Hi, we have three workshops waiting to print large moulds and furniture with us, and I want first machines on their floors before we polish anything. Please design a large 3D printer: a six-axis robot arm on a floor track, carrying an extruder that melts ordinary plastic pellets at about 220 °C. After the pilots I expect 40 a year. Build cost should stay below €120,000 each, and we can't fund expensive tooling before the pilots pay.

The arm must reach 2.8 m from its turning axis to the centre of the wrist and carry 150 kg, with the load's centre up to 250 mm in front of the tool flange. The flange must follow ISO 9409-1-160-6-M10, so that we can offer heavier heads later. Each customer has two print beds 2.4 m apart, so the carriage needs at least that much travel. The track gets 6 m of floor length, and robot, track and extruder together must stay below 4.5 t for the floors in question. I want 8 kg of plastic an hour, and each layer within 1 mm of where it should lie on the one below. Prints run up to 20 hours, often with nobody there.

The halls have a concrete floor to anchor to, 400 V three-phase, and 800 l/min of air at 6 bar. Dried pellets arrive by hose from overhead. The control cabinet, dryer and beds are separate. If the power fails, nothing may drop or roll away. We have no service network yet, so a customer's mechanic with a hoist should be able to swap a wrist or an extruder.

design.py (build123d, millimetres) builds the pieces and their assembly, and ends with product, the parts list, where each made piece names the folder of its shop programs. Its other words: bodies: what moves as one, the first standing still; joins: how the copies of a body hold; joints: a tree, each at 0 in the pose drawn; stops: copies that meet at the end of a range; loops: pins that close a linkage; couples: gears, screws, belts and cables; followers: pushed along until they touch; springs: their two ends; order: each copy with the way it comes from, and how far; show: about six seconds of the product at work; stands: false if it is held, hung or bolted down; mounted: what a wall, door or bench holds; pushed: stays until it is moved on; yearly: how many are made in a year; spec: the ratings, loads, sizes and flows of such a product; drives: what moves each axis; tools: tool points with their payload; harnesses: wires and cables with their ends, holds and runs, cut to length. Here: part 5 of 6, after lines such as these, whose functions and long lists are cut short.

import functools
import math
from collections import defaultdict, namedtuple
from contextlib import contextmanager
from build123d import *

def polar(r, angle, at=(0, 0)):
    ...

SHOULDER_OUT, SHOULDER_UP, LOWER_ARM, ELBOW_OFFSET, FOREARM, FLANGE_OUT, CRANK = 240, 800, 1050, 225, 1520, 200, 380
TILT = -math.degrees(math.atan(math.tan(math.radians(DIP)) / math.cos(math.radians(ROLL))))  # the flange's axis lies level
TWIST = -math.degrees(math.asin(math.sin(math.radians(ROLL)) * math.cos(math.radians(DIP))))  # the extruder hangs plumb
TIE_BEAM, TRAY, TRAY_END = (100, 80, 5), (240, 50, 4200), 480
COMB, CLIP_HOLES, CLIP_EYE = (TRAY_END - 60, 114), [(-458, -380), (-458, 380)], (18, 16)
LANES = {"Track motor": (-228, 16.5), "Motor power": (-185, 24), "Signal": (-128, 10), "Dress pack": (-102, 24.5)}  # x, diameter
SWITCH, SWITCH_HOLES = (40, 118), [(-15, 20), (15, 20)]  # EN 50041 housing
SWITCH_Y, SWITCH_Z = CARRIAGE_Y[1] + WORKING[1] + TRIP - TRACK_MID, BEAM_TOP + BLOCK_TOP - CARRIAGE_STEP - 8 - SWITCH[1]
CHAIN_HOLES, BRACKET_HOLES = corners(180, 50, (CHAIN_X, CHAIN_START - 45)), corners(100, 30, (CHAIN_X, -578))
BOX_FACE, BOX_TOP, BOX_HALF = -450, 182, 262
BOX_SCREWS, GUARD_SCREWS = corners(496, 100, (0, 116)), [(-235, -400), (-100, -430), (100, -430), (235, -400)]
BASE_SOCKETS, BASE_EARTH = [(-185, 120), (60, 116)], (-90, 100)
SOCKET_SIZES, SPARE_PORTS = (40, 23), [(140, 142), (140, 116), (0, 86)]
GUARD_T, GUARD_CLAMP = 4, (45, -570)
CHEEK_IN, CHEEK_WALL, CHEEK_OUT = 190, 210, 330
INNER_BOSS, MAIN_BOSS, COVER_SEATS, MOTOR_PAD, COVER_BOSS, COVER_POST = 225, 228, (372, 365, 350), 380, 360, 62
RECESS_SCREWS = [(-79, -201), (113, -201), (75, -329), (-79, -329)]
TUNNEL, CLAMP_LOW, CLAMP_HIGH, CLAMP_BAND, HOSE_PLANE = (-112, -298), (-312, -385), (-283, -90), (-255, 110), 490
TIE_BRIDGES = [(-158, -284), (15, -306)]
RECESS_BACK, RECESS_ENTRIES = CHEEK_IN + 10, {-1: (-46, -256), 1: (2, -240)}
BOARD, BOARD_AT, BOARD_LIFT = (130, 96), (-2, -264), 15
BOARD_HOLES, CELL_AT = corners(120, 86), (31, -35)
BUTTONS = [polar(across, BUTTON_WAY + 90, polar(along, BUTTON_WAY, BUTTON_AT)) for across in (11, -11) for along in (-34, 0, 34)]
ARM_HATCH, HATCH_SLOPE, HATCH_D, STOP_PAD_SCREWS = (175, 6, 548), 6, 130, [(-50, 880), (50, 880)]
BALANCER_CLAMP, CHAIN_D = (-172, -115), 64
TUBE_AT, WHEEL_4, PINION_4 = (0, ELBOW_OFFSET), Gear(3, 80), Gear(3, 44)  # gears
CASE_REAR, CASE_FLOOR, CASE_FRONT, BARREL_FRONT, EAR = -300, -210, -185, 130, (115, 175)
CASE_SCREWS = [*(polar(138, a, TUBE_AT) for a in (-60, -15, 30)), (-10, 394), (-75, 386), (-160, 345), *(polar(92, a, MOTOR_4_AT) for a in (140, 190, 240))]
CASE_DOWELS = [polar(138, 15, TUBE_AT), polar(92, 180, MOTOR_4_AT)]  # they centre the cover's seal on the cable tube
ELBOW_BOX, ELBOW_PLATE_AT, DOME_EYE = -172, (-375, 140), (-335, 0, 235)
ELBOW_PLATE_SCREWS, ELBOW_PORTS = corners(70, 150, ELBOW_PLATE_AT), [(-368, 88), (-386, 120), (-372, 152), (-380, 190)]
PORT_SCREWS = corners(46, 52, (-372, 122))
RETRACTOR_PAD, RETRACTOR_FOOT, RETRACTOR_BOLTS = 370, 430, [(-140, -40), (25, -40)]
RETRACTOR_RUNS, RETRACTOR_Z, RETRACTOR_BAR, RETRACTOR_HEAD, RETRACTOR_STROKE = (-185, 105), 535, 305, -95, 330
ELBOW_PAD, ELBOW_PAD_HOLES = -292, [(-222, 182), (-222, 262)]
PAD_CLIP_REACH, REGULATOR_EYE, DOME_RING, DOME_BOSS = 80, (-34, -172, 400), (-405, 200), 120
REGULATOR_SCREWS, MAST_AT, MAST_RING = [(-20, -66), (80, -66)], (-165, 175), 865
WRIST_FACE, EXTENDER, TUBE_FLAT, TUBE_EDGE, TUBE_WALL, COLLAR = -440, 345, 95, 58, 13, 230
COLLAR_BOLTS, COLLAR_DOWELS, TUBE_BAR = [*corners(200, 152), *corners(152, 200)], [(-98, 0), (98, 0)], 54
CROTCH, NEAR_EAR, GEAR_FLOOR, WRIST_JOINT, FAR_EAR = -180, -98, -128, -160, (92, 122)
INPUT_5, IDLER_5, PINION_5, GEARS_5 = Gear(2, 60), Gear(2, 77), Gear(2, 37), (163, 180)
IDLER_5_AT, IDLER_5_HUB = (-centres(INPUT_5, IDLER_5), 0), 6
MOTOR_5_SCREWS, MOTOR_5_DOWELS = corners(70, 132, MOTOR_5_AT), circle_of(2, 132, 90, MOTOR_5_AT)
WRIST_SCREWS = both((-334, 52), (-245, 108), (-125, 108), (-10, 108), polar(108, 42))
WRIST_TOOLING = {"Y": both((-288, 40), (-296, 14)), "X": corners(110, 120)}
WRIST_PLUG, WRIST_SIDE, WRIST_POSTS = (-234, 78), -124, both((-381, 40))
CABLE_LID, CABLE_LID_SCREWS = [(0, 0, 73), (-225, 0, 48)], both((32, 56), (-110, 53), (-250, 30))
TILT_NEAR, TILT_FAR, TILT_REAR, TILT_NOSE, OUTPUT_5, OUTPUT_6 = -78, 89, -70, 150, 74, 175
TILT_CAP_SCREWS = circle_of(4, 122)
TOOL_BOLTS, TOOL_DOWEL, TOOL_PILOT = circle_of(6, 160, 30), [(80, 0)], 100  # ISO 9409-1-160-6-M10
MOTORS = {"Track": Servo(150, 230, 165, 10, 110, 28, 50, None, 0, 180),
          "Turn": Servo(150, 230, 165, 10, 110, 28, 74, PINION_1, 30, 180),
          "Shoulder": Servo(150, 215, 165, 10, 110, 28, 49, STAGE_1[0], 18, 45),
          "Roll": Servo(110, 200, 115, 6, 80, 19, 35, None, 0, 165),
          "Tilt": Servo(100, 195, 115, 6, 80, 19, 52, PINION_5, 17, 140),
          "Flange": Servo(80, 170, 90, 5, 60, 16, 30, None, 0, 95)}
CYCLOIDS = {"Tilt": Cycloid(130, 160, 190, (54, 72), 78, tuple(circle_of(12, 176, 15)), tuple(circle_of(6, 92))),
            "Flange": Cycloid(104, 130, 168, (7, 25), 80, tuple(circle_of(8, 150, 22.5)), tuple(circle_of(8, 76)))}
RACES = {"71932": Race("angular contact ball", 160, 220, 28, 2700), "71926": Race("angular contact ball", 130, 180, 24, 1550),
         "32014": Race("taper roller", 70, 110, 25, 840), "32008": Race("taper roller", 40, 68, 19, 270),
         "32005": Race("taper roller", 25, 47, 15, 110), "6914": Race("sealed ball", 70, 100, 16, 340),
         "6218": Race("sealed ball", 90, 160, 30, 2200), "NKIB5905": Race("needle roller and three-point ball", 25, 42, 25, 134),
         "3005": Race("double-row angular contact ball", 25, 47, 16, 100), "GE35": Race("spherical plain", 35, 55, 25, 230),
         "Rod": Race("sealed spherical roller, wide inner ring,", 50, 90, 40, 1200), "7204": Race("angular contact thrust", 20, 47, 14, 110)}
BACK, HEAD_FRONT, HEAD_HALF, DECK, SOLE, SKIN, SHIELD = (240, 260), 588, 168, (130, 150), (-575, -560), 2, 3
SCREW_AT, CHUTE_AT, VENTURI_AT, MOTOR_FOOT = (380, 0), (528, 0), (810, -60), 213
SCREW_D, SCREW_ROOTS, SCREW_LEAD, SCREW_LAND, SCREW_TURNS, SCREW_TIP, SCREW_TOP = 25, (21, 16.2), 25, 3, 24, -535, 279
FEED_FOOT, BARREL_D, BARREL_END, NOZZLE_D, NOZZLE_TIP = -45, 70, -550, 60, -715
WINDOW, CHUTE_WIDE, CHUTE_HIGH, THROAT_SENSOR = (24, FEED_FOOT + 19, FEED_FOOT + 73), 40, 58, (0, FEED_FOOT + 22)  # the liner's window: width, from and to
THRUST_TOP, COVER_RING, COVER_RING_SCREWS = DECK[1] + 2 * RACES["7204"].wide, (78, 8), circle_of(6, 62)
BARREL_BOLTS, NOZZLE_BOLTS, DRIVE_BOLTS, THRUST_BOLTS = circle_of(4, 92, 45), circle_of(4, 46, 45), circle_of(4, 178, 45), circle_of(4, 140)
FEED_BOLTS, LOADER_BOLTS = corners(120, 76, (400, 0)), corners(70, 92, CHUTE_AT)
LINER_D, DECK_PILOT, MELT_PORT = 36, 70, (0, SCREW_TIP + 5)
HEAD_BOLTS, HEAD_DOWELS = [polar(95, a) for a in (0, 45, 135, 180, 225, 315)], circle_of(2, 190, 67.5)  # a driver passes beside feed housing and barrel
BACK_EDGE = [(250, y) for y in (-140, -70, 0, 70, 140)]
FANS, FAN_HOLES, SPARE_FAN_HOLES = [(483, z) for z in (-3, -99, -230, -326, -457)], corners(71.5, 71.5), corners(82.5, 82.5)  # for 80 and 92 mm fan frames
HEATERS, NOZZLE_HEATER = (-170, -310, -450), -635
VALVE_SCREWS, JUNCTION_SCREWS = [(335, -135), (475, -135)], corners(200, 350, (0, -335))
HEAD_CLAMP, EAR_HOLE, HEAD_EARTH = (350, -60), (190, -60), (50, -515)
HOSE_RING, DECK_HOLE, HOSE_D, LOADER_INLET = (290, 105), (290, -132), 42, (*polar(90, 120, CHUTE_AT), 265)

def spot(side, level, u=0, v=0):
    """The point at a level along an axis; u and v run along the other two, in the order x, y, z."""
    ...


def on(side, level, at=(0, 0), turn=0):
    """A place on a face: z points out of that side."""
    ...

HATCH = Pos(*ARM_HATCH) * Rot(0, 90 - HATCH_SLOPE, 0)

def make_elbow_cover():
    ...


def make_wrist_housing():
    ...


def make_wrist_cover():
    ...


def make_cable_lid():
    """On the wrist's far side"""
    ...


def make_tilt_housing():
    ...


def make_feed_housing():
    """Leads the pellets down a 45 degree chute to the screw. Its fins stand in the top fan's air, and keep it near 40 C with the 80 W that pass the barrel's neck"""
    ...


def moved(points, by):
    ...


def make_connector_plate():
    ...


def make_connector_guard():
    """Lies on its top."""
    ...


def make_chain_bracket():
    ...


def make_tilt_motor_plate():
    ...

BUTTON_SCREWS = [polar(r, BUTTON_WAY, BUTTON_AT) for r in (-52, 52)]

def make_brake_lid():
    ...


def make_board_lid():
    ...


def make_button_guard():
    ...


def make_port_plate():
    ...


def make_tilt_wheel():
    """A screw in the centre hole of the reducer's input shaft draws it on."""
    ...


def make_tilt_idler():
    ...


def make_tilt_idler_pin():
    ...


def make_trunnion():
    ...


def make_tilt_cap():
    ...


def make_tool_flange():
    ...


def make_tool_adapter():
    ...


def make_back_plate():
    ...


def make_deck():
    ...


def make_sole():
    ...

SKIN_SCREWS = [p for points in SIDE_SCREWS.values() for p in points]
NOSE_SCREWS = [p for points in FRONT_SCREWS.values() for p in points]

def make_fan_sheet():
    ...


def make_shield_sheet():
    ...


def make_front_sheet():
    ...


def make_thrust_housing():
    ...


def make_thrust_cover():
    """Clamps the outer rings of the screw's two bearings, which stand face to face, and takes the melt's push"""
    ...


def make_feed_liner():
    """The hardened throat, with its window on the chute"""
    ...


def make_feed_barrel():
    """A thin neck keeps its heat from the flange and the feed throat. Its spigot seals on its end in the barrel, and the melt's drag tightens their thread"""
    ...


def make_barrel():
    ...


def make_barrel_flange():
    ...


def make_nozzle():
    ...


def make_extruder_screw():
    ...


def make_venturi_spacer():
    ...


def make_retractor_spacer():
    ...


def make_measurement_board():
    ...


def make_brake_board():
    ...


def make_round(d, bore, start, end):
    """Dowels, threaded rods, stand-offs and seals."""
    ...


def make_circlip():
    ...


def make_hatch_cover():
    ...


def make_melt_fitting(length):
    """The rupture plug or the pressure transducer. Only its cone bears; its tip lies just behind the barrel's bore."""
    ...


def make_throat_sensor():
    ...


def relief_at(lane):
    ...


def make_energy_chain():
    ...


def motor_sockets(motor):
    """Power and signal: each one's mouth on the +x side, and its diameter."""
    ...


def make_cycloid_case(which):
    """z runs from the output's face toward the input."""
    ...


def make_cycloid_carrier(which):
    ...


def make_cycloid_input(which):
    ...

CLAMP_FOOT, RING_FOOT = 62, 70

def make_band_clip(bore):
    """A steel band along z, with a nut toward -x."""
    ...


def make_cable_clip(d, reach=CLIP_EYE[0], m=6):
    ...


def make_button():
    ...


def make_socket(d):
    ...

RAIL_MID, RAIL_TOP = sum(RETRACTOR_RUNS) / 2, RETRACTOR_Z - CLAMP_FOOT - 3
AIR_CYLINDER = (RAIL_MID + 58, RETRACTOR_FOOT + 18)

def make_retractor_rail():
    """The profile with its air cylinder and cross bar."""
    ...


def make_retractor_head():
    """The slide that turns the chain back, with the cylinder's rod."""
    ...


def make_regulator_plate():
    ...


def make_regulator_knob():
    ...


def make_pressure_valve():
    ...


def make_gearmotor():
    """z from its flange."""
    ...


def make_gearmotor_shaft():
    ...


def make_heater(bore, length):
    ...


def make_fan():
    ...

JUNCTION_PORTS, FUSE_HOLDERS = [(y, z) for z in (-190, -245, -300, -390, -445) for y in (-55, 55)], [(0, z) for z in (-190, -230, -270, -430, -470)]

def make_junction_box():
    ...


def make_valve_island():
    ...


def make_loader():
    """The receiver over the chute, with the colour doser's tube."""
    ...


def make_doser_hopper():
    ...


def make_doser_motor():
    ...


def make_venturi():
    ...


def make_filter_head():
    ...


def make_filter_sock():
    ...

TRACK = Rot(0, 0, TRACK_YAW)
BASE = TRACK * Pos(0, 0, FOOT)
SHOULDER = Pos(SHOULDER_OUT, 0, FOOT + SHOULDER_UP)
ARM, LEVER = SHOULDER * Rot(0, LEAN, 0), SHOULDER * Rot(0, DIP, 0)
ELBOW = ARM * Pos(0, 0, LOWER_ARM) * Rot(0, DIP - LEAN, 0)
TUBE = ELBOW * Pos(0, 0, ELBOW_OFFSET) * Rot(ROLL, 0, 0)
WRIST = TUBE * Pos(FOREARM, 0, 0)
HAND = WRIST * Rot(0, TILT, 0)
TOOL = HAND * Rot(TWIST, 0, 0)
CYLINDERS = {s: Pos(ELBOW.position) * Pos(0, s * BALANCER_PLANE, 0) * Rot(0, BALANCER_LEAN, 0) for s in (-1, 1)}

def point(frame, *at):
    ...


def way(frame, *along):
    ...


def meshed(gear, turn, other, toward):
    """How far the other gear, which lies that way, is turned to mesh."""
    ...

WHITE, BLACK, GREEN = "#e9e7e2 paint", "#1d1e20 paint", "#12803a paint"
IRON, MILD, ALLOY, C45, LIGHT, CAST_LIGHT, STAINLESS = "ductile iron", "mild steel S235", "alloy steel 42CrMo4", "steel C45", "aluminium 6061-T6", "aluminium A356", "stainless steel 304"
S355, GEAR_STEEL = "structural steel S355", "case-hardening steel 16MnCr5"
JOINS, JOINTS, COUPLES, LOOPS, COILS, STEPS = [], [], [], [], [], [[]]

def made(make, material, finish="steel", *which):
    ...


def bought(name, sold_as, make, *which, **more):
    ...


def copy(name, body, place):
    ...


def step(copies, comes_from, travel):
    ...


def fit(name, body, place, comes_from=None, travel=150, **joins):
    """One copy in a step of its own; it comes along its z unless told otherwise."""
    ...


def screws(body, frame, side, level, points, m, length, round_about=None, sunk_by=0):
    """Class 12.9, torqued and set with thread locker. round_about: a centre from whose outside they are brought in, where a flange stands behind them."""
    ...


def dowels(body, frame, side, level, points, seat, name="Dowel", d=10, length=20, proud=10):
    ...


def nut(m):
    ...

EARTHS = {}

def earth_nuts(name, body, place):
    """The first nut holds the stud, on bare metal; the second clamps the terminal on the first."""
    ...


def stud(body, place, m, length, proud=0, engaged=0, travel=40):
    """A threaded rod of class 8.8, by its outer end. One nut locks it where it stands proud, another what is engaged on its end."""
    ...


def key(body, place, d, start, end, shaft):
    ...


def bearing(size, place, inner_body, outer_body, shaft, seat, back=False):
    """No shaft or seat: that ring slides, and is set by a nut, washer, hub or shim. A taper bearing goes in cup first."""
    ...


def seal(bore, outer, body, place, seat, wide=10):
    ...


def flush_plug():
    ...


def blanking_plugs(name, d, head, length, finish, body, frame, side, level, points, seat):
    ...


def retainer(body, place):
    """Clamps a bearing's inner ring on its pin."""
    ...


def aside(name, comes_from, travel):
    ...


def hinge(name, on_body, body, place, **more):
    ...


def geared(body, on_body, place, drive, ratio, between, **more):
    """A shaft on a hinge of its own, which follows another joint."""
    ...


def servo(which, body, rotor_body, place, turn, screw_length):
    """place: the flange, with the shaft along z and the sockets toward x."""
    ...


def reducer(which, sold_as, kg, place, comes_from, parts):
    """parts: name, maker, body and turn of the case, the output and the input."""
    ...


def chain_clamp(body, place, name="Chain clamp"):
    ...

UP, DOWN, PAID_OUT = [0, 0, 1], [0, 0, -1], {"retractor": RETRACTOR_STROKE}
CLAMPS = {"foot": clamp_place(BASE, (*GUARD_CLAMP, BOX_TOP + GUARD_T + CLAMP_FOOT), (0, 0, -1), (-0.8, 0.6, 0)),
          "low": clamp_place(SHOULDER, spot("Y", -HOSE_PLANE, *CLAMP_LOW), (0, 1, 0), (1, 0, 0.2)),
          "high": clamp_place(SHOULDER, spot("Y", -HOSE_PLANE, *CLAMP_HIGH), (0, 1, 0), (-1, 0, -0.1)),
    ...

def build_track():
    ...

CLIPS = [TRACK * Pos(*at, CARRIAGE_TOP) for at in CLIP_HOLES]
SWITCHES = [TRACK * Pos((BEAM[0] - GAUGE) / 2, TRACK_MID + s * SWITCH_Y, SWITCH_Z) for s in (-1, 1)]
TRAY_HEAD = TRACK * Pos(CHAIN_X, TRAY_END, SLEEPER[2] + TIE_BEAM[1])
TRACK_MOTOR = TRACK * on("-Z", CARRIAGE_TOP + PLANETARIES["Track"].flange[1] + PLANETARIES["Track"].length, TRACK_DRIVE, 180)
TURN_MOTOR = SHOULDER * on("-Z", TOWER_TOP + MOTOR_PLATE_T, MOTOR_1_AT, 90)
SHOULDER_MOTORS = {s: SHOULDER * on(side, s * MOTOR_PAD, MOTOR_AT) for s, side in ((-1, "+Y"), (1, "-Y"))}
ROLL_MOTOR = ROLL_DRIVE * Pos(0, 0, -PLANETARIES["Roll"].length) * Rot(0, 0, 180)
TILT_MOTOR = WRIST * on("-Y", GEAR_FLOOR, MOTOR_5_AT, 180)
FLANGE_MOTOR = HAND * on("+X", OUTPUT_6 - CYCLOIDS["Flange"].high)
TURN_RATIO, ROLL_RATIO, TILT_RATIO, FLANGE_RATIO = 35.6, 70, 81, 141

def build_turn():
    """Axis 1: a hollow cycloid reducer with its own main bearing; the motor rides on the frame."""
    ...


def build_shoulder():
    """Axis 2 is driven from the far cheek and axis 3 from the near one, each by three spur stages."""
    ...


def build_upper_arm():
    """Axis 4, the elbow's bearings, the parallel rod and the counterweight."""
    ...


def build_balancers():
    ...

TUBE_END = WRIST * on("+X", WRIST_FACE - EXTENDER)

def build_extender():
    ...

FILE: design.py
def build_wrist():
    """Axis 5 by two spur meshes and a cycloid reducer; axis 6 by a cycloid reducer in line. It is plugged to the arm's harness as it is offered up."""
    near = lambda level, at=(0, 0), turn=0: WRIST * on("-Y", -level, at, turn)
    idler_turn, out = meshed(INPUT_5, 0, IDLER_5, 180), way(WRIST, 0, -1, 0)
    with aside("wrist", way(TUBE_END), 200):
        housing = fit(made(make_wrist_housing, IRON, WHITE), "forearm", WRIST)
        for side, level in (("+X", CROTCH), ("+Y", FAR_EAR[1] - 4)):
            blanking_plugs("Wrist plug", 9, 13, 7, "white plastic", "forearm", WRIST, side, level, WRIST_TOOLING[side[1]], housing)
        with aside("hand", way(WRIST, 1, 0, 0), 300):
            tilt = fit(made(make_tilt_housing, IRON, WHITE), "hand", HAND)
            with aside("flange drive", way(HAND, 1, 0, 0), 300):
                _, carrier_6, input_6 = reducer("Flange", f"cycloidal reducer {FLANGE_RATIO}:1, 410 N m, sealed, with main bearing and motor flange", 8, HAND * on("-X", OUTPUT_6), UP,
                                                [("case", make_cycloid_case, "hand", 0), ("carrier", make_cycloid_carrier, "tool", -TWIST), ("input", make_cycloid_input, "flange rotor", 0)])
                JOINS.append([servo("Flange", "hand", "flange rotor", FLANGE_MOTOR, 0, 25), input_6, "press"])  # the reducer's own keyed input gear
            screws("hand", HAND * on("-X", OUTPUT_6), "-Z", CYCLOIDS["Flange"].flange[0], CYCLOIDS["Flange"].case_holes, 8, 35)
            fit(made(make_tilt_cap, LIGHT, WHITE), "hand", HAND * on("-X", TILT_REAR))
            screws("hand", HAND, "-X", TILT_REAR - 8, TILT_CAP_SCREWS, 5, 16)
            blanking_plugs("Cap plug", 20, 26, 7, "white plastic", "hand", HAND, "-X", TILT_REAR - 22, [(0, 0)], "Tilt cap-1")
        _, carrier_5, input_5 = reducer("Tilt", f"cycloidal reducer {TILT_RATIO}:1, 780 N m, sealed, with main bearing and input gear", 12, near(OUTPUT_5), out,
                                        [("case", make_cycloid_case, "forearm", 0), ("carrier", make_cycloid_carrier, "hand", -TILT), ("input", make_cycloid_input, "tilt input", 0)])
        screws("forearm", near(OUTPUT_5), "+Z", CYCLOIDS["Tilt"].flange[1], CYCLOIDS["Tilt"].case_holes, 8, 35)
        screws("hand", near(OUTPUT_5, turn=-TILT), "+Z", CYCLOIDS["Tilt"].high - 14, CYCLOIDS["Tilt"].carrier_holes, 12, 80)
        wheel_5 = fit(made(make_tilt_wheel, GEAR_STEEL), "tilt input", near(GEARS_5[0]), press=input_5)
        bearing("6914", WRIST * on("+Y", FAR_EAR[1] - 16), "hand", "forearm", "Trunnion-1", housing)
        fit(made(make_trunnion, ALLOY), "hand", WRIST * on("+Y", 0), press=tilt)
        dowels("forearm", WRIST, "-Y", GEAR_FLOOR, MOTOR_5_DOWELS, housing, "Small dowel", 6, 24, 12)
        with aside("tilt motor", out, 300):
            fit(made(make_tilt_motor_plate, MILD, "zinc steel"), "forearm", near(-GEAR_FLOOR))
            rotor = servo("Tilt", "forearm", "tilt rotor", TILT_MOTOR, meshed(IDLER_5, idler_turn, PINION_5, 180) - 180, 20)
        screws("forearm", WRIST, "-Y", GEAR_FLOOR - 12, MOTOR_5_SCREWS, 6, 20)
        fit(made(make_tilt_idler_pin, ALLOY), "forearm", near(-GEAR_FLOOR, IDLER_5_AT), press=housing)
        with aside("tilt idler", out, 100):
            idler = fit(made(make_tilt_idler, GEAR_STEEL), "tilt idler", near(GEARS_5[0], IDLER_5_AT, idler_turn))
            bearing("3005", near(GEARS_5[0] - IDLER_5_HUB, IDLER_5_AT), "forearm", "tilt idler", None, idler, back=True)
        retainer("forearm", near(GEARS_5[0] - IDLER_5_HUB + RACES["3005"].wide, IDLER_5_AT))
        fit(made(make_wrist_cover, CAST_LIGHT, WHITE), "forearm", near(-WRIST_JOINT))
        screws("forearm", WRIST, "-Y", WRIST_JOINT - 11, WRIST_SCREWS, 6, 25)
        fit(flush_plug(), "forearm", near(34 - WRIST_JOINT, WRIST_PLUG), travel=30)  # fills the gear room, and with axis 4 turned over drains it
        fit(made(make_tool_flange, C45, "blackened steel"), "tool", TOOL * on("+X", 0))
        screws("tool", TOOL, "+X", FLANGE_OUT - 15.5, CYCLOIDS["Flange"].carrier_holes, 8, 25)
    screws("forearm", TUBE_END, "-Z", EXTENDER - 24, COLLAR_BOLTS, 12, 45, (0, 0))
    fit(made(make_cable_lid, CAST_LIGHT, WHITE), "forearm", WRIST * on("+Y", FAR_EAR[1]))
    screws("forearm", WRIST, "+Y", FAR_EAR[1] + 6, CABLE_LID_SCREWS, 5, 16)
    hinge("axis 5", "forearm", "hand", WRIST * on("+Y", 0), range=[-120 - TILT, 120 - TILT])
    hinge("axis 6", "hand", "tool", HAND * on("+X", TILT_NOSE), range=[-300 - TWIST, 300 - TWIST], after=PAID_OUT)
    geared("tilt input", "forearm", near(GEARS_5[0]), "axis 5", -TILT_RATIO, [input_5, carrier_5], unit=True)
    geared("tilt idler", "forearm", near(GEARS_5[0], IDLER_5_AT), "tilt input", -INPUT_5.teeth / IDLER_5.teeth, [idler, wheel_5])
    geared("tilt rotor", "forearm", TILT_MOTOR, "tilt idler", -IDLER_5.teeth / PINION_5.teeth, [rotor, idler])
    geared("flange rotor", "hand", FLANGE_MOTOR, "axis 6", FLANGE_RATIO, [input_6, carrier_6], unit=True)


BOARDS = {s: SHOULDER * on("-Y", s * (CHEEK_OUT + 3 - BOARD_LIFT) + 1.6 * (s < 0), BOARD_AT) for s in (-1, 1)}


def build_electrics():
    dowels("upper arm", ELBOW, "-X", CASE_REAR, CASE_DOWELS, "Elbow housing-1", "Small dowel", 6, 24)
    with aside("elbow cover", way(ELBOW, -1, 0, 0), 150):
        dome = fit(made(make_elbow_cover, CAST_LIGHT, WHITE), "upper arm", ELBOW)
        fit(bought("Split grommet", "split rubber grommet 22 x 13", make_round, 22.5, 13, -6, 6, material="rubber EPDM", finish="black rubber"), "upper arm", ELBOW * on("+X", DOME_EYE[0], DOME_EYE[1:]), press=dome)
        seal(80, 100, "upper arm", ELBOW * on("+X", CASE_REAR - 10, TUBE_AT), dome)
    screws("upper arm", ELBOW, "-X", CASE_REAR - 14, CASE_SCREWS, 8, 30)
    for s, lid, board in ((-1, make_brake_lid, make_brake_board), (1, make_board_lid, make_measurement_board)):
        out, inward = ("-Y", "+Y")[::-s]
        with aside(board.__name__[5:].replace("_", " ") + " unit", [0, s, 0], 120):
            plate = fit(made(lid, MILD, WHITE), "frame", SHOULDER * on("-Y", s * CHEEK_OUT + 3 * (s > 0)))
            for at in moved(BOARD_HOLES, BOARD_AT):
                fit(bought("Standoff", f"STANDOFF M3x{BOARD_LIFT}", make_round, 4.2, 3, 0, BOARD_LIFT), "frame", SHOULDER * on(inward, s * (CHEEK_OUT + 3), at), press=plate)
            if s < 0:
                fit(made(make_button_guard, "acetal (POM)", "black plastic"), "frame", SHOULDER * on(out, -CHEEK_OUT - 3))
                screws("frame", SHOULDER, out, -CHEEK_OUT - 8, BUTTON_SCREWS, 3, 8)
            with aside(board.__name__[5:].replace("_", " "), [0, -s, 0], 40):
                laminate = fit(made(board, "FR4", "green plastic"), "frame", BOARDS[s])
                for at in BUTTONS * (s < 0):  # each carries one brake's 0.75 A
                    fit(bought("Brake button", "push button for boards, 12 x 12, 24 V 2 A", make_button, finish="#a0a0a0 plastic", grams=2), "frame", SHOULDER * on(out, BOARD_LIFT - CHEEK_OUT - 3, at), solder=laminate)
            screws("frame", SHOULDER, inward, s * (CHEEK_OUT + 1.4 - BOARD_LIFT), moved(BOARD_HOLES, BOARD_AT), 3, 8)
        screws("frame", SHOULDER, out, s * (CHEEK_OUT + 3), RECESS_SCREWS, 6, 12)
        bore = 13 if s < 0 else 17
        fit(bought(f"Recess grommet {bore}", f"split rubber grommet 40 x {bore}", make_round, 41, bore, 0, RECESS_BACK - CHEEK_IN, material="rubber NBR", finish="black rubber"),
            "frame", SHOULDER * on(inward, s * RECESS_BACK, RECESS_ENTRIES[s]), travel=30, press="Frame-1")
    with aside("connector plate", way(BASE, 0, -1, 0), 150):
        plate = fit(made(make_connector_plate, MILD, "zinc steel"), "carriage", BASE * on("-Y", BOX_FACE))
        screws("carriage", BASE, "-Y", BOX_FACE - 3, [BASE_EARTH], 6, 20)
        earth_nuts("base", "carriage", BASE * on("+Y", BOX_FACE, BASE_EARTH))
    screws("carriage", BASE, "-Y", BOX_FACE - 3, BOX_SCREWS, 6, 12)
    for name, d, at in zip(("Socket", "Signal socket"), SOCKET_SIZES, BASE_SOCKETS):  # each is held by its own back nut
        fit(bought(name, f"bulkhead connector M{d}" + ", 630 V" * (d == 40), make_socket, d, finish="black plastic", grams=180 if d == 40 else 60), "carriage", BASE * on("-Y", BOX_FACE - 3, at), press=plate)
    blanking_plugs("Port plug", 16, 22, 7, "black plastic", "carriage", BASE, "-Y", BOX_FACE - 3, SPARE_PORTS, plate)
    plate = fit(made(make_port_plate, MILD, WHITE), "upper arm", ELBOW * on("-Y", ELBOW_BOX))
    screws("upper arm", ELBOW, "-Y", ELBOW_BOX - 3, ELBOW_PLATE_SCREWS, 5, 12)
    screws("upper arm", ELBOW, "-Y", ELBOW_BOX - 3, PORT_SCREWS, 4, 12)
    blanking_plugs("Port plug", 16, 22, 7, "black plastic", "upper arm", ELBOW, "-Y", ELBOW_BOX - 3, ELBOW_PORTS, plate)
    fit(bought("Hatch cover", f"rubber blanking cover {HATCH_D}", make_hatch_cover, material="rubber EPDM", finish="black rubber"), "lower arm", ARM * HATCH, travel=30, press="Lower arm-1")

def build_head():
    axis, flange, low = TOOL * Pos(*SCREW_AT, 0), TOOL * on("+X", 0), way(TOOL, 0, 0, -1)
    plate = fit(made(make_back_plate, LIGHT, "aluminium"), "tool", TOOL)
    dowels("tool", TOOL, "-X", BACK[0], HEAD_DOWELS, plate)
    sold_as = ("field I/O box with four heater relays 230 V, a fuse for each 230 V outlet (5 A for each band, 2 A for the nozzle, 1 A for the motor's fan), "
               "a 400 V feed-through in its lower half, thermocouple and pressure inputs and an over-temperature cut-out")
    fit(bought("Junction box", sold_as, make_junction_box, finish="#2a2c2e plastic", grams=3500), "tool", TOOL, way(TOOL, -1, 0, 0), 30)
    screws("tool", TOOL, "-X", BACK[0] - 4, JUNCTION_SCREWS, 6, 16)
    stud("tool", TOOL * on("+X", BACK[1] + 18, HEAD_EARTH), 6, 30)
    earth_nuts("head", "tool", TOOL * on("+X", BACK[1], HEAD_EARTH, 90))
    with aside("plasticising unit", way(flange), 400):
        fit(made(make_deck, LIGHT, "aluminium"), "tool", TOOL)
        fit(bought("Grommet", "rubber grommet 28 x 22", make_round, 28.5, 22, *DECK, material="rubber EPDM", finish="black rubber"), "tool", TOOL * Pos(*DECK_HOLE, 0), press="Deck-1")
        with aside("feed housing", low, 150):
            throat = fit(made(make_feed_housing, CAST_LIGHT, "aluminium"), "tool", TOOL)
            fit(made(make_feed_liner, "tool steel O1"), "tool", axis, press=throat)
        screws("tool", TOOL, "+Z", DECK[1] - 9, FEED_BOLTS, 8, 25)
        with aside("barrel", low, 100):
            upper = fit(made(make_feed_barrel, ALLOY), "tool", axis)
            fit(made(make_barrel_flange, C45), "tool", axis)
            lower = fit(made(make_barrel, ALLOY), "tool", axis, low)
        screws("tool", axis, "-Z", FEED_FOOT - 20, BARREL_BOLTS, 8, 40)
        for z, tube in zip(HEATERS, (upper, lower, lower)):
            fit(bought("Heater band", f"clamping band heater {BARREL_D} x 120, 230 V 800 W, with thermocouple and thermal fuse", make_heater, BARREL_D, 120, finish="stainless steel", grams=600), "tool", axis * Pos(0, 0, z), low, 600, clamp=tube)
        screws("tool", axis, "-Y", -12, [(BARREL_D / 2 + 14, z) for z in HEATERS], 5, 20)
        # The transducer stops the screw at 100 bar; the plug bursts into the box at 150, which is 7.4 kN on the thrust bearing.
        fit(bought("Rupture plug", "extruder rupture plug M14x1.5, 150 bar", make_melt_fitting, 25, material=STAINLESS, finish="stainless steel"), "tool", axis * on("+X", BARREL_D / 2, MELT_PORT), travel=30)
        fit(bought("Melt sensor", "melt pressure transducer M14x1.5, 200 bar, 400 C, 24 V", make_melt_fitting, 60, material=STAINLESS, finish="stainless steel"), "tool", axis * on("+Y", BARREL_D / 2, MELT_PORT), travel=30)
        fit(bought("Throat sensor", "screw-in thermocouple M8", make_throat_sensor, material=STAINLESS, finish="stainless steel"), "tool", TOOL * on("-X", 325, THROAT_SENSOR), travel=35)  # over 50 C it cuts the top band
        seat = fit(made(make_thrust_housing, LIGHT, "aluminium"), "tool", axis)
        screws("tool", axis, "+Z", MOTOR_FOOT - 11, THRUST_BOLTS, 10, 70)
        with aside("screw", way(TOOL), 850):
            screw = fit(made(make_extruder_screw, ALLOY, "chrome"), "screw", axis)
            for z in (DECK[1], DECK[1] + RACES["7204"].wide):
                bearing("7204", axis * Pos(0, 0, z), "screw", "tool", screw, seat)
            fit(bought("Circlip", "circlip DIN 471 20 x 1.2", make_circlip, material="spring steel", finish="blackened steel", flexible=True), "screw", axis * Pos(0, 0, THRUST_TOP), snap=screw)
            key("screw", axis, 20, SCREW_TOP - 60, SCREW_TOP - 4, screw)
        fit(made(make_thrust_cover, C45, "blackened steel"), "tool", axis)
        screws("tool", axis, "+Z", THRUST_TOP + COVER_RING[1], COVER_RING_SCREWS, 6, 25)
        drive, foot = "helical geared motor 400 V 1.5 kW, 120 rpm, hollow shaft, with forced fan", axis * Pos(0, 0, MOTOR_FOOT)
        step([copy(bought("Gearmotor", drive, make_gearmotor, finish=GREEN, grams=27000), "tool", foot), copy(bought("Gearmotor shaft", drive, make_gearmotor_shaft, finish="steel", grams=2500), "screw", foot)], way(TOOL), 150)
        screws("tool", foot, "+Z", 12, DRIVE_BOLTS, 8, 30, (0, 0))
        nozzle = fit(made(make_nozzle, "brass C360", "brass"), "tool", axis, low)
        screws("tool", axis, "-Z", BARREL_END - 12, NOZZLE_BOLTS, 6, 25)
    hinge("screw", "tool", "screw", axis * Pos(0, 0, DECK[1] + 7))
    screws("tool", TOOL, "+Z", DECK[1] - 9, BACK_EDGE, 8, 30)
    fit(made(make_sole, LIGHT, "aluminium"), "tool", TOOL, low, 200)
    screws("tool", TOOL, "-Z", SOLE[0], BACK_EDGE[::2], 8, 30)
    fit(bought("Nozzle heater", "clamping band heater 32 x 80, 230 V 300 W, with thermocouple and thermal fuse", make_heater, 32, 80, finish="stainless steel", grams=250), "tool", axis * Pos(0, 0, NOZZLE_HEATER), low, clamp=nozzle)
    screws("tool", axis * Pos(0, 0, NOZZLE_HEATER), "-Y", -12, [(30, 0)], 5, 20)
    loader = "pellet receiver with screw doser 24 V for colour"
    step([copy(bought(name, loader, make, finish=finish, grams=grams), "tool", TOOL) for name, make, finish, grams in
          (("Loader", make_loader, "stainless steel", 2500), ("Doser hopper", make_doser_hopper, "black plastic", 300), ("Doser motor", make_doser_motor, BLACK, 1100))], way(flange), 200)
    JOINS.extend([part, "Loader-1", "press"] for part in ("Doser hopper-1", "Doser motor-1"))  # they come screwed to their spigots
    screws("tool", TOOL, "+Z", DECK[1] + 8, LOADER_BOLTS, 6, 20, CHUTE_AT)
    fit(bought("Valve island", "pneumatic valve terminal, eight valves, 24 V", make_valve_island, finish="#b9bbb8 plastic", grams=1200), "tool", TOOL, way(TOOL, 0, -1, 0))
    screws("tool", TOOL, "+Z", DECK[1] + 8, VALVE_SCREWS, 6, 20, (SCREW_AT[0], HEAD_HALF))
    with aside("fan sheet", way(TOOL, 0, -1, 0), 100):
        fit(made(make_fan_sheet, STAINLESS, "stainless steel"), "tool", TOOL * on("-Y", -HEAD_HALF))
        step([copy(bought("Fan", "axial fan 80 x 25, 24 V 2 W", make_fan, material="PBT-GF30", finish="black plastic", grams=85), "tool", TOOL * on("+Y", -HEAD_HALF, at)) for at in FANS], way(TOOL, 0, 1, 0), 40)
        screws("tool", TOOL, "-Y", -HEAD_HALF - SKIN, [p for at in FANS for p in moved(FAN_HOLES, at)], 4, 12)
    screws("tool", TOOL, "-Y", -HEAD_HALF - SKIN, SKIN_SCREWS, 5, 12)
    with aside("shield sheet", way(TOOL, 0, 1, 0), 320):
        fit(made(make_shield_sheet, STAINLESS, "stainless steel"), "tool", TOOL * on("-Y", HEAD_HALF + SHIELD))
        chain_clamp("tool", CLAMPS["shield"], "Hose clamp")
        screws("tool", TOOL, "-Y", HEAD_HALF, [HOSE_RING], 20, 25)
    screws("tool", TOOL, "+Y", HEAD_HALF + SHIELD, SKIN_SCREWS, 5, 12)


def build_extruder():
    """The head is built on the bench, and goes on and off whole, with only its front sheet away."""
    flange = TOOL * on("+X", 0)
    dowels("tool", flange, "+Z", FLANGE_OUT, TOOL_DOWEL, "Tool flange-1")
    fit(made(make_tool_adapter, LIGHT, "black anodised aluminium"), "tool", flange)
    screws("tool", TOOL, "+X", BACK[0] - 12, TOOL_BOLTS, 10, 45)
    with aside("head", way(flange), 200):
        build_head()
    screws("tool", TOOL, "+X", BACK[1], HEAD_BOLTS, 10, 45)
    fit(made(make_front_sheet, STAINLESS, "stainless steel"), "tool", TOOL * on("+X", HEAD_FRONT))
    screws("tool", TOOL, "+X", HEAD_FRONT + SKIN, NOSE_SCREWS, 5, 12)
    stud("tool", TOOL * on("+X", VENTURI_AT[0] - 30, (VENTURI_AT[1], 140)), 10, 210)
    fit(made(make_venturi_spacer, LIGHT, "aluminium"), "tool", TOOL * on("+X", 0, (VENTURI_AT[1], 140)), travel=220)
    suction = "compressed-air venturi conveyor with dust filter"
    step([copy(bought(name, suction, make, finish=finish, grams=grams), "tool", TOOL) for name, make, finish, grams in
          (("Venturi", make_venturi, "aluminium", 600), ("Filter head", make_filter_head, "black plastic", 300), ("Filter sock", make_filter_sock, "#9a9894 plastic", 60))], way(flange), 60)


HELD, PAD_CLIP, EAR_CLIP = {}, ELBOW * on("-Y", ELBOW_PAD, ELBOW_PAD_HOLES[1], 5), TOOL * on("-X", BACK[0], EAR_HOLE)


def build_dress_pack():
    guard, top = BOX_TOP + GUARD_T, RETRACTOR_Z - CLAMP_FOOT
    with aside("guard", way(TRACK, 0, -1, 0), 300):
        fit(made(make_connector_guard, MILD, WHITE), "carriage", BASE * Pos(0, 0, guard) * Rot(0, 180, 0))
        HELD["foot"] = chain_clamp("carriage", CLAMPS["foot"])
        screws("carriage", BASE, "-Z", BOX_TOP, [GUARD_CLAMP], 16, 20)
        fit(made(make_chain_bracket, MILD, "#6b6664 paint"), "carriage", BASE * Pos(0, 0, guard))
        screws("carriage", BASE, "+Z", guard + 8, BRACKET_HOLES, 8, 25)
        step([copy(nut(8), "carriage", BASE * on("-Z", BOX_TOP, p)) for p in BRACKET_HOLES], DOWN, 30)
    screws("carriage", BASE, "+Z", guard, GUARD_SCREWS, 8, 16)
    fit(bought("Energy chain", "energy chain 200 x 84, pitch 91, radius 210", make_energy_chain, material="PA6-GF30", finish="#38383a plastic", grams=15000), "carriage", TRACK)
    STEPS[-1][-1] = {"put": ["Energy chain-1"], "in_place": "threaded"}  # laid in link by link
    screws("carriage", BASE, "+Z", guard + 8, CHAIN_HOLES, 6, 20)
    end = HOSE_PLANE - CLAMP_FOOT + 18
    for name, at, length, proud in (("low", CLAMP_LOW, 135, end - CHEEK_OUT), ("high", CLAMP_HIGH, 75, end - CHEEK_OUT - COVER_POST)):
        stud("frame", SHOULDER * on("-Y", -end, at), 16, length, proud, 18)
        HELD[name] = chain_clamp("frame", CLAMPS[name], "Frame clamp")
    stud("frame", CLAMPS["band"] * on("+X", -CHAIN_D / 2 - 7), 10, 70, 59, 11)
    HELD["band"] = fit(bought("Band clip", "pipe clip 64, M10", make_band_clip, CHAIN_D, material=MILD, finish=BLACK), "frame", CLAMPS["band"], [0, -1, 0], 30)
    fit(bought("Elbow clip", "cushioned P-clip 25 with long tab", make_cable_clip, 25, PAD_CLIP_REACH, 10, material=MILD, finish=WHITE), "upper arm", PAD_CLIP, travel=30)
    screws("upper arm", PAD_CLIP, "+Z", 2, [(0, 0)], 10, 12)
    stud("near balancer", CYLINDERS[-1] * on("-Y", -24, BALANCER_CLAMP), 16, 38)
    HELD["arm"] = chain_clamp("near balancer", CLAMPS["arm"])
    step([copy(made(make_retractor_spacer, LIGHT, "aluminium"), "upper arm", ELBOW * Pos(*at, 0)) for at in RETRACTOR_BOLTS], way(ELBOW), 50)
    retractor = "pneumatic retraction system for round energy chain 60"
    with aside("retractor", way(ELBOW), 100):
        step([copy(bought("Retractor rail", retractor, make_retractor_rail, finish="#55585a paint", grams=5500), "upper arm", ELBOW),
              copy(bought("Retractor head", retractor, make_retractor_head, finish="#26282a plastic", grams=2500), "retractor", ELBOW)], UP, 0)
        HELD["in"] = chain_clamp("upper arm", CLAMPS["in"])
        chain_clamp("upper arm", CLAMPS["out"], "Chain guide")
        screws("upper arm", ELBOW, "-Z", top - 14, [(RETRACTOR_BAR, y) for y in RETRACTOR_RUNS], 16, 30)
    screws("upper arm", ELBOW, "+Z", top - 16, RETRACTOR_BOLTS, 12, 110)
    # The wrist draws the chain out through its guide against the air cylinder, by twice the stroke.
    JOINTS.append({"name": "retractor", "type": "slide", "on": "upper arm", "moves": "retractor", "at": point(ELBOW, 0, *AIR_CYLINDER), "axis": way(ELBOW, 1, 0, 0), "range": [0, RETRACTOR_STROKE],
                   "holds_by": ["Retractor rail-1", "Retractor head-1"]})  # no brake: air in the unit's cylinder, 160 N at 2 bar, keeps the slide on its stop
    regulator = "air service unit with branch, hand-set locking regulator and pneumatic relief valve"
    step([copy(bought(name, regulator, make, finish=finish, grams=grams), "upper arm", ELBOW) for name, make, finish, grams in
          (("Regulator plate", make_regulator_plate, BLACK, 900), ("Regulator knob", make_regulator_knob, "#1673b8 plastic", 30), ("Pressure valve", make_pressure_valve, "#c4502a paint", 600))], way(ELBOW, 0, -1, 0), 300)
    screws("upper arm", ELBOW, "+Z", top + 1, REGULATOR_SCREWS, 6, 16)
    stud("upper arm", ELBOW * Pos(*MAST_AT, RETRACTOR_PAD + 445), 20, 470, 445, 20)
    chain_clamp("upper arm", CLAMPS["mast"], "Hose ring")
    stud("upper arm", ELBOW * on("+Y", DOME_BOSS + 21, DOME_RING), 20, 50)
    chain_clamp("upper arm", CLAMPS["dome"], "Hose ring")
    HELD["head"] = chain_clamp("tool", CLAMPS["head"])
    screws("tool", TOOL, "+X", BACK[1], [HEAD_CLAMP], 16, 40)
    fit(bought("Ear clip", "cushioned P-clip 20", make_cable_clip, 20, material=MILD, finish="zinc steel"), "tool", EAR_CLIP, travel=30)
    screws("tool", EAR_CLIP, "+Z", 2, [(0, 0)], 6, 12)


for build in (build_track, build_turn, build_shoulder, build_upper_arm, build_balancers, build_electrics, build_extender, build_wrist, build_extruder, build_dress_pack):
    build()


# ======== Wiring
# The controller stands in its own cabinet, with the servo drivers, the fuses and the stop circuit. A stop is of category 1: the drivers halt the axes,
# RELEASE drops, and the contactors open 0.3 s later, when the brakes are shut. In a power cut the drivers' DC link holds the axes that long.
# Supply                         Load                                    Cable
# 3 x 400 V, 10 A, 4 drivers     track and motors 1 to 3                 track motor cable; power cable to Socket-1, then the arm harness
# 3 x 400 V, 4 A, 3 drivers      motors 4 to 6                           the same
# 24 V, 4 A                      brakes, by the brake board              signal cable to Signal socket-1, three cores each way, which leave 23 V at the coils; the track's brake by its motor cable
# 24 V, 0.4 A, and RS-485        measurement board, resolvers 1 to 6     signal cable; the track's resolver has its own
# 3 x 400 V, 3.5 A, inverter     screw                                   orange cable
# 230 V, 12 A                    heaters, by the junction box's relays   grey cable and link, on 16 A; each thinner lead has its own fuse in the box
# 24 V, 3 A, and field bus       fans, valves, doser, head's sensors     green cable to the junction box
# 24 V, 0.1 A, stop circuit      limit switches; the far one is home     their own leads
# Earth                          stand, base, extruder, each on a stud   own wire; power cable; grey cable; each motor and heater has its own core
# Air, 6 bar, 700 l/min          retractor; on to valves and venturi     blue hoses, which leave 4.3 bar at the jet

HARNESSES, SOCKETS = [], ("Socket-1", "Signal socket-1")


def harness(name, **more):
    HARNESSES.append({"name": name, "ends": {}, "holds": {}, "runs": [], "wires": [], "cables": [], **more})


def end(name, by, frame, at, out, **more):
    HARNESSES[-1]["ends"][name] = {"by": by, "at": point(frame, *at), "out": way(frame, *out), **{k: way(frame, *v) if k in ("exit", "row") else v for k, v in more.items()}}


def hold(name, frame, at=(0, 0, 0), along=(0, 0, 1), **more):
    HARNESSES[-1]["holds"][name] = {"at": point(frame, *at), "along": way(frame, *along), **more}


def led(frame, *places):
    return [point(frame, *at) for at in places]


def run(start, length, finish, *points, **more):
    HARNESSES[-1]["runs"].append({"via": [start, length, *(p for some in points for p in some), finish], **more})


def cable(kind, d, start, finish, cores=None, **more):
    HARNESSES[-1]["cables"].append({"kind": kind, "d": d, "from": start, "to": finish, **({"cores": cores} if cores else {}), **more})


def wire(*words):
    HARNESSES[-1]["wires"].append(words)


def earth_end(name, which):
    under, place = EARTHS[which]
    end(name, "ring M6", place, (0, 0, 0), (1, 0, 0), on=under, row=(0, 0, 1))


def motor_ends(name, which, number, frame, **more):
    plugs = ("M12 power 6", "M12 8") if MOTORS[which].size <= 100 else ("M23 6", "M17 8")
    for kind, plug, (at, _) in zip(("power", "resolver"), plugs, motor_sockets(MOTORS[which])):
        end(f"{name} {kind}", plug, frame, at, (1, 0, 0), on=f"{which} motor stator-{number}", fitted_in_place=True, **more)


RESOLVER_PINS = 7  # three pairs and the screen's drain wire


def motor_leads(n, size, amps, power, brake, resolver, to_power, to_resolver):
    """Phases, earth, brake and resolver of motor n. Each end is a plug and the pin before its first; brake: the two pins that feed it."""
    for pin, (phase, colour) in enumerate((("U", "brown"), ("V", "black"), ("W", "grey"), ("PE", "green-yellow")), 1):
        wire(f"{phase}{n}", f"{power[0]}.{power[1] + pin}", f"{to_power[0]}.{to_power[1] + pin}", f"{size} mm2 {colour} flex 600 V", amps * (pin < 4))
    for pin, (net, colour, source) in enumerate(zip((f"BRAKE{n}", "0V_BRAKE"), ("red", "blue"), brake), 5):
        wire(net, source, f"{to_power[0]}.{to_power[1] + pin}", f"AWG22 {colour} flex 600 V", 0.8)
    cores = zip((f"EXCITE{1 if n < 4 else 4}", "GND", f"SIN{n}", f"SIN{n}_LOW", f"COS{n}", f"COS{n}_LOW", "SCREEN"), ("white", "brown", "green", "yellow", "grey", "pink", "drain"))
    cable("3x2x0.14 screened grey robot cable", 4.8, resolver[0], to_resolver[0], [[net, str(resolver[1] + pin), str(to_resolver[1] + pin), colour, 0.02] for pin, (net, colour) in enumerate(cores, 1)])


def wrist_plugs(out, other):
    """The three plug pairs in the extender's mouth, at which the wrist comes off."""
    for name, plug, z, coding in (("5", "M23 power 6 630 V", 30, "coding 1"), ("6", "M23 power 6 630 V", -2, "coding 2"), ("resolver", "M17 17", -32, "by size")):
        end(f"wrist {name}", plug, WRIST, (WRIST_FACE - 22, 65, z), (out, 0, 0), body="forearm", mates=f"{other}.wrist {name}", fitted_in_place=True, keyed=coding)


def wire_wrist():
    """Laid on the bench, through the housing's open end; the motors' plugs are push-pull."""
    harness("Wrist", after="@tilt motor")
    wrist_plugs(1, "Arm")
    for n, which, frame, amps in ((5, "Tilt", TILT_MOTOR, 3.5), (6, "Flange", FLANGE_MOTOR, 2)):
        motor_ends(f"m{n}", which, 1, frame)
        motor_leads(n, 0.75, amps, (f"wrist {n}", 0), [f"wrist {n}.{pin}" for pin in (5, 6)], ("wrist resolver", RESOLVER_PINS * (n - 5)), (f"m{n} power", 0), (f"m{n} resolver", 0))
    for kind, z, plugs, lengths in (("power", 6, ("5", "6"), (100, 497)), ("resolver", -6, ("resolver", "resolver"), (110, 507))):
        run(f"wrist {plugs[0]}", lengths[0], f"m5 {kind}")
        run(f"wrist {plugs[1]}", lengths[1], f"m6 {kind}", led(WRIST, (-330, 68, z), (-258, 78, z), (-222, 110, z), (-185, 138, z), (-125, 146, z), (-45, 148, -z)))  # loose all the way, so that half a metre takes the twist of axis 5


def wire_arm():
    harness("Arm", after="@elbow cover")
    for n, (name, (x, z)) in enumerate(zip(("power", "signal"), BASE_SOCKETS), 1):
        end(name, "M40 26" if n == 1 else "M23 12", BASE, (x, BOX_FACE + 17, z), (0, 1, 0), on=SOCKETS[n - 1], fitted_in_place=True)
    for name, board, ref in (("brakes", "Brake", "J1"), ("serial", "Measurement", "J1"), ("main axes", "Measurement", "J2"), ("wrist axes", "Measurement", "J3")):
        HARNESSES[-1]["ends"][name] = {"board": f"{board} board-1", "ref": ref, "keyed": "by length and label"}
    motors = (("Turn", 1, TURN_MOTOR, (0, 0, 1), 2.5, 9), ("Shoulder", 2, SHOULDER_MOTORS[1], None, 2.5, 10), ("Shoulder", 1, SHOULDER_MOTORS[-1], None, 2.5, 10),
              ("Roll", 1, ROLL_MOTOR, (0, 0, 1), 0.75, 4), ("Tilt", 1, TILT_MOTOR, None, 0.75, 3.5), ("Flange", 1, FLANGE_MOTOR, None, 0.75, 2))  # way out of angled plugs, mm2, amps
    for n, (which, number, frame, angled, size, amps) in enumerate(motors, 1):
        if n < 5:
            motor_ends(f"m{n}", which, number, frame, **({"exit": angled} if angled else {}))
        to = [(f"m{n} power", 0), (f"m{n} resolver", 0)] if n < 5 else [(f"wrist {n}", 0), ("wrist resolver", RESOLVER_PINS * (n - 5))]
        motor_leads(n, size, amps, ("power", 4 * n - 4), (f"brakes.{4 + n}", f"brakes.{14 + n}"), ("main axes" if n < 4 else "wrist axes", RESOLVER_PINS * ((n - 1) % 3)), *to)
    wrist_plugs(-1, "Wrist")
    wire("+24V_BRAKE", "signal.6", "brakes.1", "AWG20 red flex 600 V", 3.4)
    for k in range(3):
        wire("RELEASE", f"signal.{7 + k}", f"brakes.{2 + k}", "AWG20 orange flex 600 V", 1.2)
        wire("0V_BRAKE", f"signal.{10 + k}", f"brakes.{12 + k}", "AWG20 blue flex 600 V", 1.2)
    cores = (("+24V", "red"), ("GND", "blue"), ("DATA_A", "green"), ("DATA_B", "yellow"), ("SCREEN", "drain"))
    cable("2x2x0.25 screened robot cable", 5, "signal", "serial", [[net, str(pin), str(pin), colour, 0.3] for pin, (net, colour) in enumerate(cores, 1)])

    earth_end("earth", "base")
    wire("PE", "power.25", "earth", "2.5 mm2 green-yellow flex 600 V", 0)

    hold("base", BASE, (-40, -210, 109), (0, 1, 0), tie="Base-1", after="Base-1")
    for name, (x, top), r in zip(("sleeve", "floor"), TIE_BRIDGES, (12.5, 8)):
        hold(name, SHOULDER, (x, 0, top + r), (1, 0, 0), tie="Frame-1")
    hold("arm foot", ARM, (25.5, 10, 240), tie="Lower arm-1")
    hold("arm top", ARM, (-5.5, -55, 658), tie="Lower arm-1", after="Lower arm-1")
    hold("elbow", ELBOW, (-188.5, -140, 19), (-1, 0, 1), tie="Elbow housing-1")
    hold("dome", ELBOW, DOME_EYE, (1, 0, 0), by="Split grommet-1", after="Split grommet-1")
    hold("fork", TUBE_END, (27, 0, -13), tie="Forearm tube-1", after="Forearm tube-1")
    hold("recess", SHOULDER, spot("Y", RECESS_BACK + 12, *RECESS_ENTRIES[1]), (0, 1, 0))
    hold("m1", SHOULDER, (-395, -352, -315), (1, 0, -0.4))
    hold("m4", ELBOW, (-75, -255, 170), (0.6, -0.5, 0.7))
    tied, sheathed = functools.partial(run, cover="ties"), functools.partial(run, cover="grey sleeve")  # inside the castings, and outside
    for s, name, motor, lengths in ((-1, "near", "m3", (260, 200)), (1, "far", "m2", (235, 225))):
        hold(name, SHOULDER, spot("Y", s * 345, *TUNNEL), (0, s, 0))
        hold(f"{name} side", SHOULDER, spot("Y", s * 170, *TUNNEL), (0, s, 0))
        sheathed("sleeve", 215, f"{name} side", led(SHOULDER, (-105, s * 50, -285)))
        sheathed(f"{name} side", 180, name)
        run(name, lengths[0], f"{motor} power", led(SHOULDER, (-85, s * 395, -305), (-20, s * 425, -270)), cover="grey sleeve")
        run(name, lengths[1], f"{motor} resolver", led(SHOULDER, (-85, s * 395, -305), (-45, s * 425, -270)))
    run("near", 335, "m1", led(SHOULDER, (-160, -395, -320), (-280, -385, -335)), cover="grey sleeve")
    tied("power", 232, "base")
    tied("signal", 230, "base")
    run("power", 205, "earth", led(BASE, (-160, BOX_FACE + 125, 112), (-135, BOX_FACE + 60, 104)))
    run("base", 620, "sleeve", led(BASE, (-10, -50, 160), (0, 0, 280), (0, 0, 440)))
    sheathed("near side", 265, "brakes", led(SHOULDER, (-85, -125, -270), spot("Y", -CHEEK_IN, *RECESS_ENTRIES[-1])))
    tied("far side", 245, "recess", led(SHOULDER, (-55, 105, -262), spot("Y", CHEEK_IN - 15, *RECESS_ENTRIES[1])))
    for name, length in (("main axes", 135), ("wrist axes", 125), ("serial", 140)):
        run("recess", length, name)
    sheathed("sleeve", 180, "floor")
    sheathed("floor", 615, "arm foot", led(SHOULDER, (105, 0, -220), (45, 5, -80), (40, 10, 40)))
    sheathed("arm foot", 433, "arm top")
    sheathed("arm top", 640, "elbow", led(ARM, (0, -100, 770), (-40, -138, 880), (-120, -140, 1010)))
    run("elbow", 270, "m4", led(ELBOW, (-145, -160, 15), (-120, -195, 80)), cover="grey sleeve")
    sheathed("elbow", 455, "dome", led(ELBOW, (-310, -132, 86), (-380, -120, 135), (-410, -60, 200), (-385, -8, 234)))
    run("dome", 1114, "fork", led(TUBE, (-200, 0, 4), (400, 0, 0)))
    for kind, lengths, cover, plugs in (("power", (185, 155, 345), {"cover": "grey sleeve"}, ("5", "6")), ("resolver", (200, 170, 358), {}, ("resolver",))):
        run("m1", lengths[0], f"m1 {kind}", **cover)
        run("m4", lengths[1], f"m4 {kind}", **cover)
        for plug in plugs:
            run("fork", lengths[2], f"wrist {plug}", **cover)


def through_chain(lane, length, names):
    """From the cabinet along the tray and through the energy chain."""
    x, d = LANES[lane]
    harness(lane)
    hold("tray", TRACK, (x, COMB[0], COMB[1] + d / 2), (0, -1, 0), tie="Cable comb-1")
    hold("chain", TRACK, relief_at(lane), (0, -1, 0), by="Energy chain-1")
    run("tray", length, "chain", chain=True)
    for k, name in enumerate(names):
        end(name, "open", TRACK, (x + 11 * (k - (len(names) - 1) / 2), COMB[0] + 120, COMB[1] + d / 2), (0, -1, 0))
        run(name, 120.3 if len(names) == 1 else 122.5, "tray")


IN_CHAIN = 4790


def wire_track():
    for n, (name, kind, plug, length, amps) in enumerate((("Motor power", "25G2.5 screened chain cable", "M40 26", 198, 10), ("Signal", "7x1+2x2x0.25 screened chain cable", "M23 12", 330, 3.4)), 1):
        through_chain(name, IN_CHAIN, ["cabinet"])
        end("base", plug, BASE, spot("Y", BOX_FACE - 25, *BASE_SOCKETS[n - 1]), (0, -1, 0), on=SOCKETS[n - 1], fitted_in_place=True)
        run("chain", length, "base", led(BASE, (-120, -690, 118), (-35, -635, 116)) * (n - 1))
        cable(kind, LANES[name][1], "cabinet", "base", amps=amps)
    through_chain("Track motor", IN_CHAIN, ["power", "resolver"])
    motor_ends("m7", "Track", 1, TRACK_MOTOR)
    for n, place in enumerate(CLIPS, 1):
        hold(f"clip {n}", place, spot("Y", 0, *CLIP_EYE), (0, 1, 0), by=f"Cable clip-{n}")
    run("chain", 530, "clip 1", led(BASE, (-232, -690, 120), (-290, -640, 100), (-420, -540, 30)), cover="grey sleeve")
    run("clip 1", 795, "clip 2", led(BASE, (-440, -190, 60), (-432, 0, 56), (-440, 190, 60)), cover="grey sleeve")
    for kind, name, d, amps in (("power", "4x2.5+2x0.5 screened chain cable", 10.5, 9), ("resolver", "3x2x0.14 screened chain cable", 6, 0.1)):
        run("clip 2", 800, f"m7 {kind}", led(BASE, (-330, 620, 20), (-100, 660, 130)))
        cable(name, d, kind, f"m7 {kind}", amps=amps)
    for s, place in zip((-1, 1), SWITCHES):
        harness("Near limit" if s < 0 else "Far limit")
        end("switch", "M12 4", place, (SWITCH[0] / 2, 0, -10), (0, 0, -1), on=f"Limit switch-{1 + (s > 0)}", exit=(0, s, 0))
        end("cabinet", "open", place, (SWITCH[0] / 2, s * 460, 6 - SWITCH_Z), (0, -s, 0))
        run("switch", 525, "cabinet", led(place, (SWITCH[0] / 2, s * 200, -110)))
        cable("4x0.34 yellow cable", 5, "switch", "cabinet", amps=0.1)
    harness("Stand earth", after=EARTHS["stand"][0])
    earth_end("stud", "stand")
    end("cabinet", "open", TRAY_HEAD, (-TRAY[0] / 2 - 10, 60, 15), (0, -1, 0))
    run("stud", 165, "cabinet")
    wire("PE", "stud", "cabinet", "10 mm2 green-yellow", 0)


# No plug on the junction box fits a socket of another voltage.
PLUGS = {"400 V": ("M12 power 4", "S-coded"), "230 V": ("M12 power 5", "K-coded"), "heater": ("M12 power 6", "M-coded; each zone by its label"), "bus": ("M12 8", "A-coded, 8 pins"),
         "valves": ("M12 5", "B-coded"), "doser": ("M12 4", "A-coded"), "fan": ("M8 3", "3 pins; the fans are in parallel"), "sensor": ("M8 4", "4 pins")}


def port(name, number, use):
    end(name, PLUGS[use][0], TOOL, (175, *JUNCTION_PORTS[number]), (-1, 0, 0), on="Junction box-1", fitted_in_place=True, keyed=PLUGS[use][1])


def heater_cores(amps):
    cores = (("L", "brown", amps), ("N", "blue", amps), ("PE", "green-yellow", 0), ("TC+", "green", 0), ("TC-", "white", 0))
    return [[net, str(pin), str(pin), colour, load] for pin, (net, colour, load) in enumerate(cores, 1)]

def wire_dress_pack():
    through_chain("Dress pack", 4630, ["inverter", "mains", "bus", "air"])
    for name, its in HELD.items():
        hold(name, CLAMPS[name], by=its)
    hold("pad", PAD_CLIP, (PAD_CLIP_REACH, 0, CLIP_EYE[1]), (0, 1, 0), by="Elbow clip-1")
    hold("ear", EAR_CLIP, spot("Y", 0, *CLIP_EYE), (0, 1, 0), by="Ear clip-1")
    hold("regulator", ELBOW, REGULATOR_EYE, (1, 0, 0), by="Regulator plate-1")
    port("screw", 9, "400 V")
    end("valves", "fitting", TOOL, (345, -135, DECK[1] + 30), (-1, 0, 0), on="Valve island-1")
    end("air in", "fitting", ELBOW, (0, -212, 378), (-1, 0, 0), on="Regulator plate-1")
    end("air on", "fitting", ELBOW, (46, -200, 402), (1, 0, 0), on="Regulator plate-1")
    port("heat", 5, "230 V")
    port("field bus", 3, "bus")
    run("chain", 780, "foot", led(BASE, (-105, -880, 100), (-40, -790, 60), (90, -760, 90), (150, -680, 200)), cover="ties")
    conduit = {"cover": "conduit 48"}
    run("foot", 2320, "low", led(BASE, (-120, -520, 240), (-260, -545, 225), (-380, -650, 110), (-520, -700, 20), (-800, -680, 10), (-880, -480, 40)), led(SHOULDER, (-610, -500, -648), (-460, -510, -464)), **conduit)
    run("low", 560, "high", led(SHOULDER, (-200, -500, -345), (-112, -505, -232), (-175, -500, -100)), **conduit)
    run("high", 435, "band", led(SHOULDER, (-372, -490, -75), (-426, -490, 12), (-372, -490, 105)), **conduit)
    run("band", 1255, "arm", led(SHOULDER, (-150, -485, 70), (-5, -530, 95), (130, -570, 170), (225, -570, 295), (290, -520, 440), (335, -440, 590)), **conduit)
    run("arm", 720, "pad", led(ELBOW, (-110, -385, -70), (-14, -420, -68), (30, -420, 0), (-80, -380, 120)), cover="ties")
    run("pad", 275, "regulator", led(ELBOW, (-120, -245, 365)), cover="ties")
    run("regulator", 740, "in", led(ELBOW, (110, -165, 360), (290, -170, 320), (408, -175, 365), (425, -180, 480)), cover="ties")
    run("pad", 300, "air in", led(ELBOW, (-115, -255, 350)))
    run("air on", 670, "in", led(ELBOW, (140, -195, 375), (290, -195, 340), (400, -195, 380), (420, -190, 480)))
    turn = [(100, RETRACTOR_RUNS[0]), *(polar(RETRACTOR_RUNS[1] - RAIL_MID, a, (RETRACTOR_HEAD, RAIL_MID)) for a in range(270, 89, -30)), *((x, RETRACTOR_RUNS[1]) for x in (100, 270, 340))]
    run("in", 3630, "head", led(ELBOW, *[(*p, RETRACTOR_Z) for p in turn]),
        [(1630, 130, 1800), (1650, 150, 1530), (1650, 160, 1255), (1660, 150, 970), (1700, 150, 690), (1820, 230, 500), (1955, 350, 580)], **conduit)
    run("head", 690, "valves", led(TOOL, (180, 320, 80), (195, 200, 160), (215, 60, 165), (245, -100, 182)))
    run("head", 290, "ear", led(TOOL, (185, 330, 35), (205, 270, 55), (220, 215, 20)), cover="ties")
    for name, z, length in (("field bus", -245, 350), ("heat", -300, 390), ("screw", -445, 515)):
        run("ear", length, name, led(TOOL, (200, 190, -140), (110, 130, z + 25)))
    cable("4x1 screened orange robot cable", 9.5, "inverter", "screw", amps=3.5)
    cable("3x2.5 grey robot cable", 10, "mains", "heat", amps=12)
    cable("2x2x0.25+4x0.75 screened green robot cable", 8.5, "bus", "field bus", amps=2)
    cable("blue PU hose 12x9", 12, "air", "air in")
    cable("blue PU hose 12x9", 12, "air on", "valves")
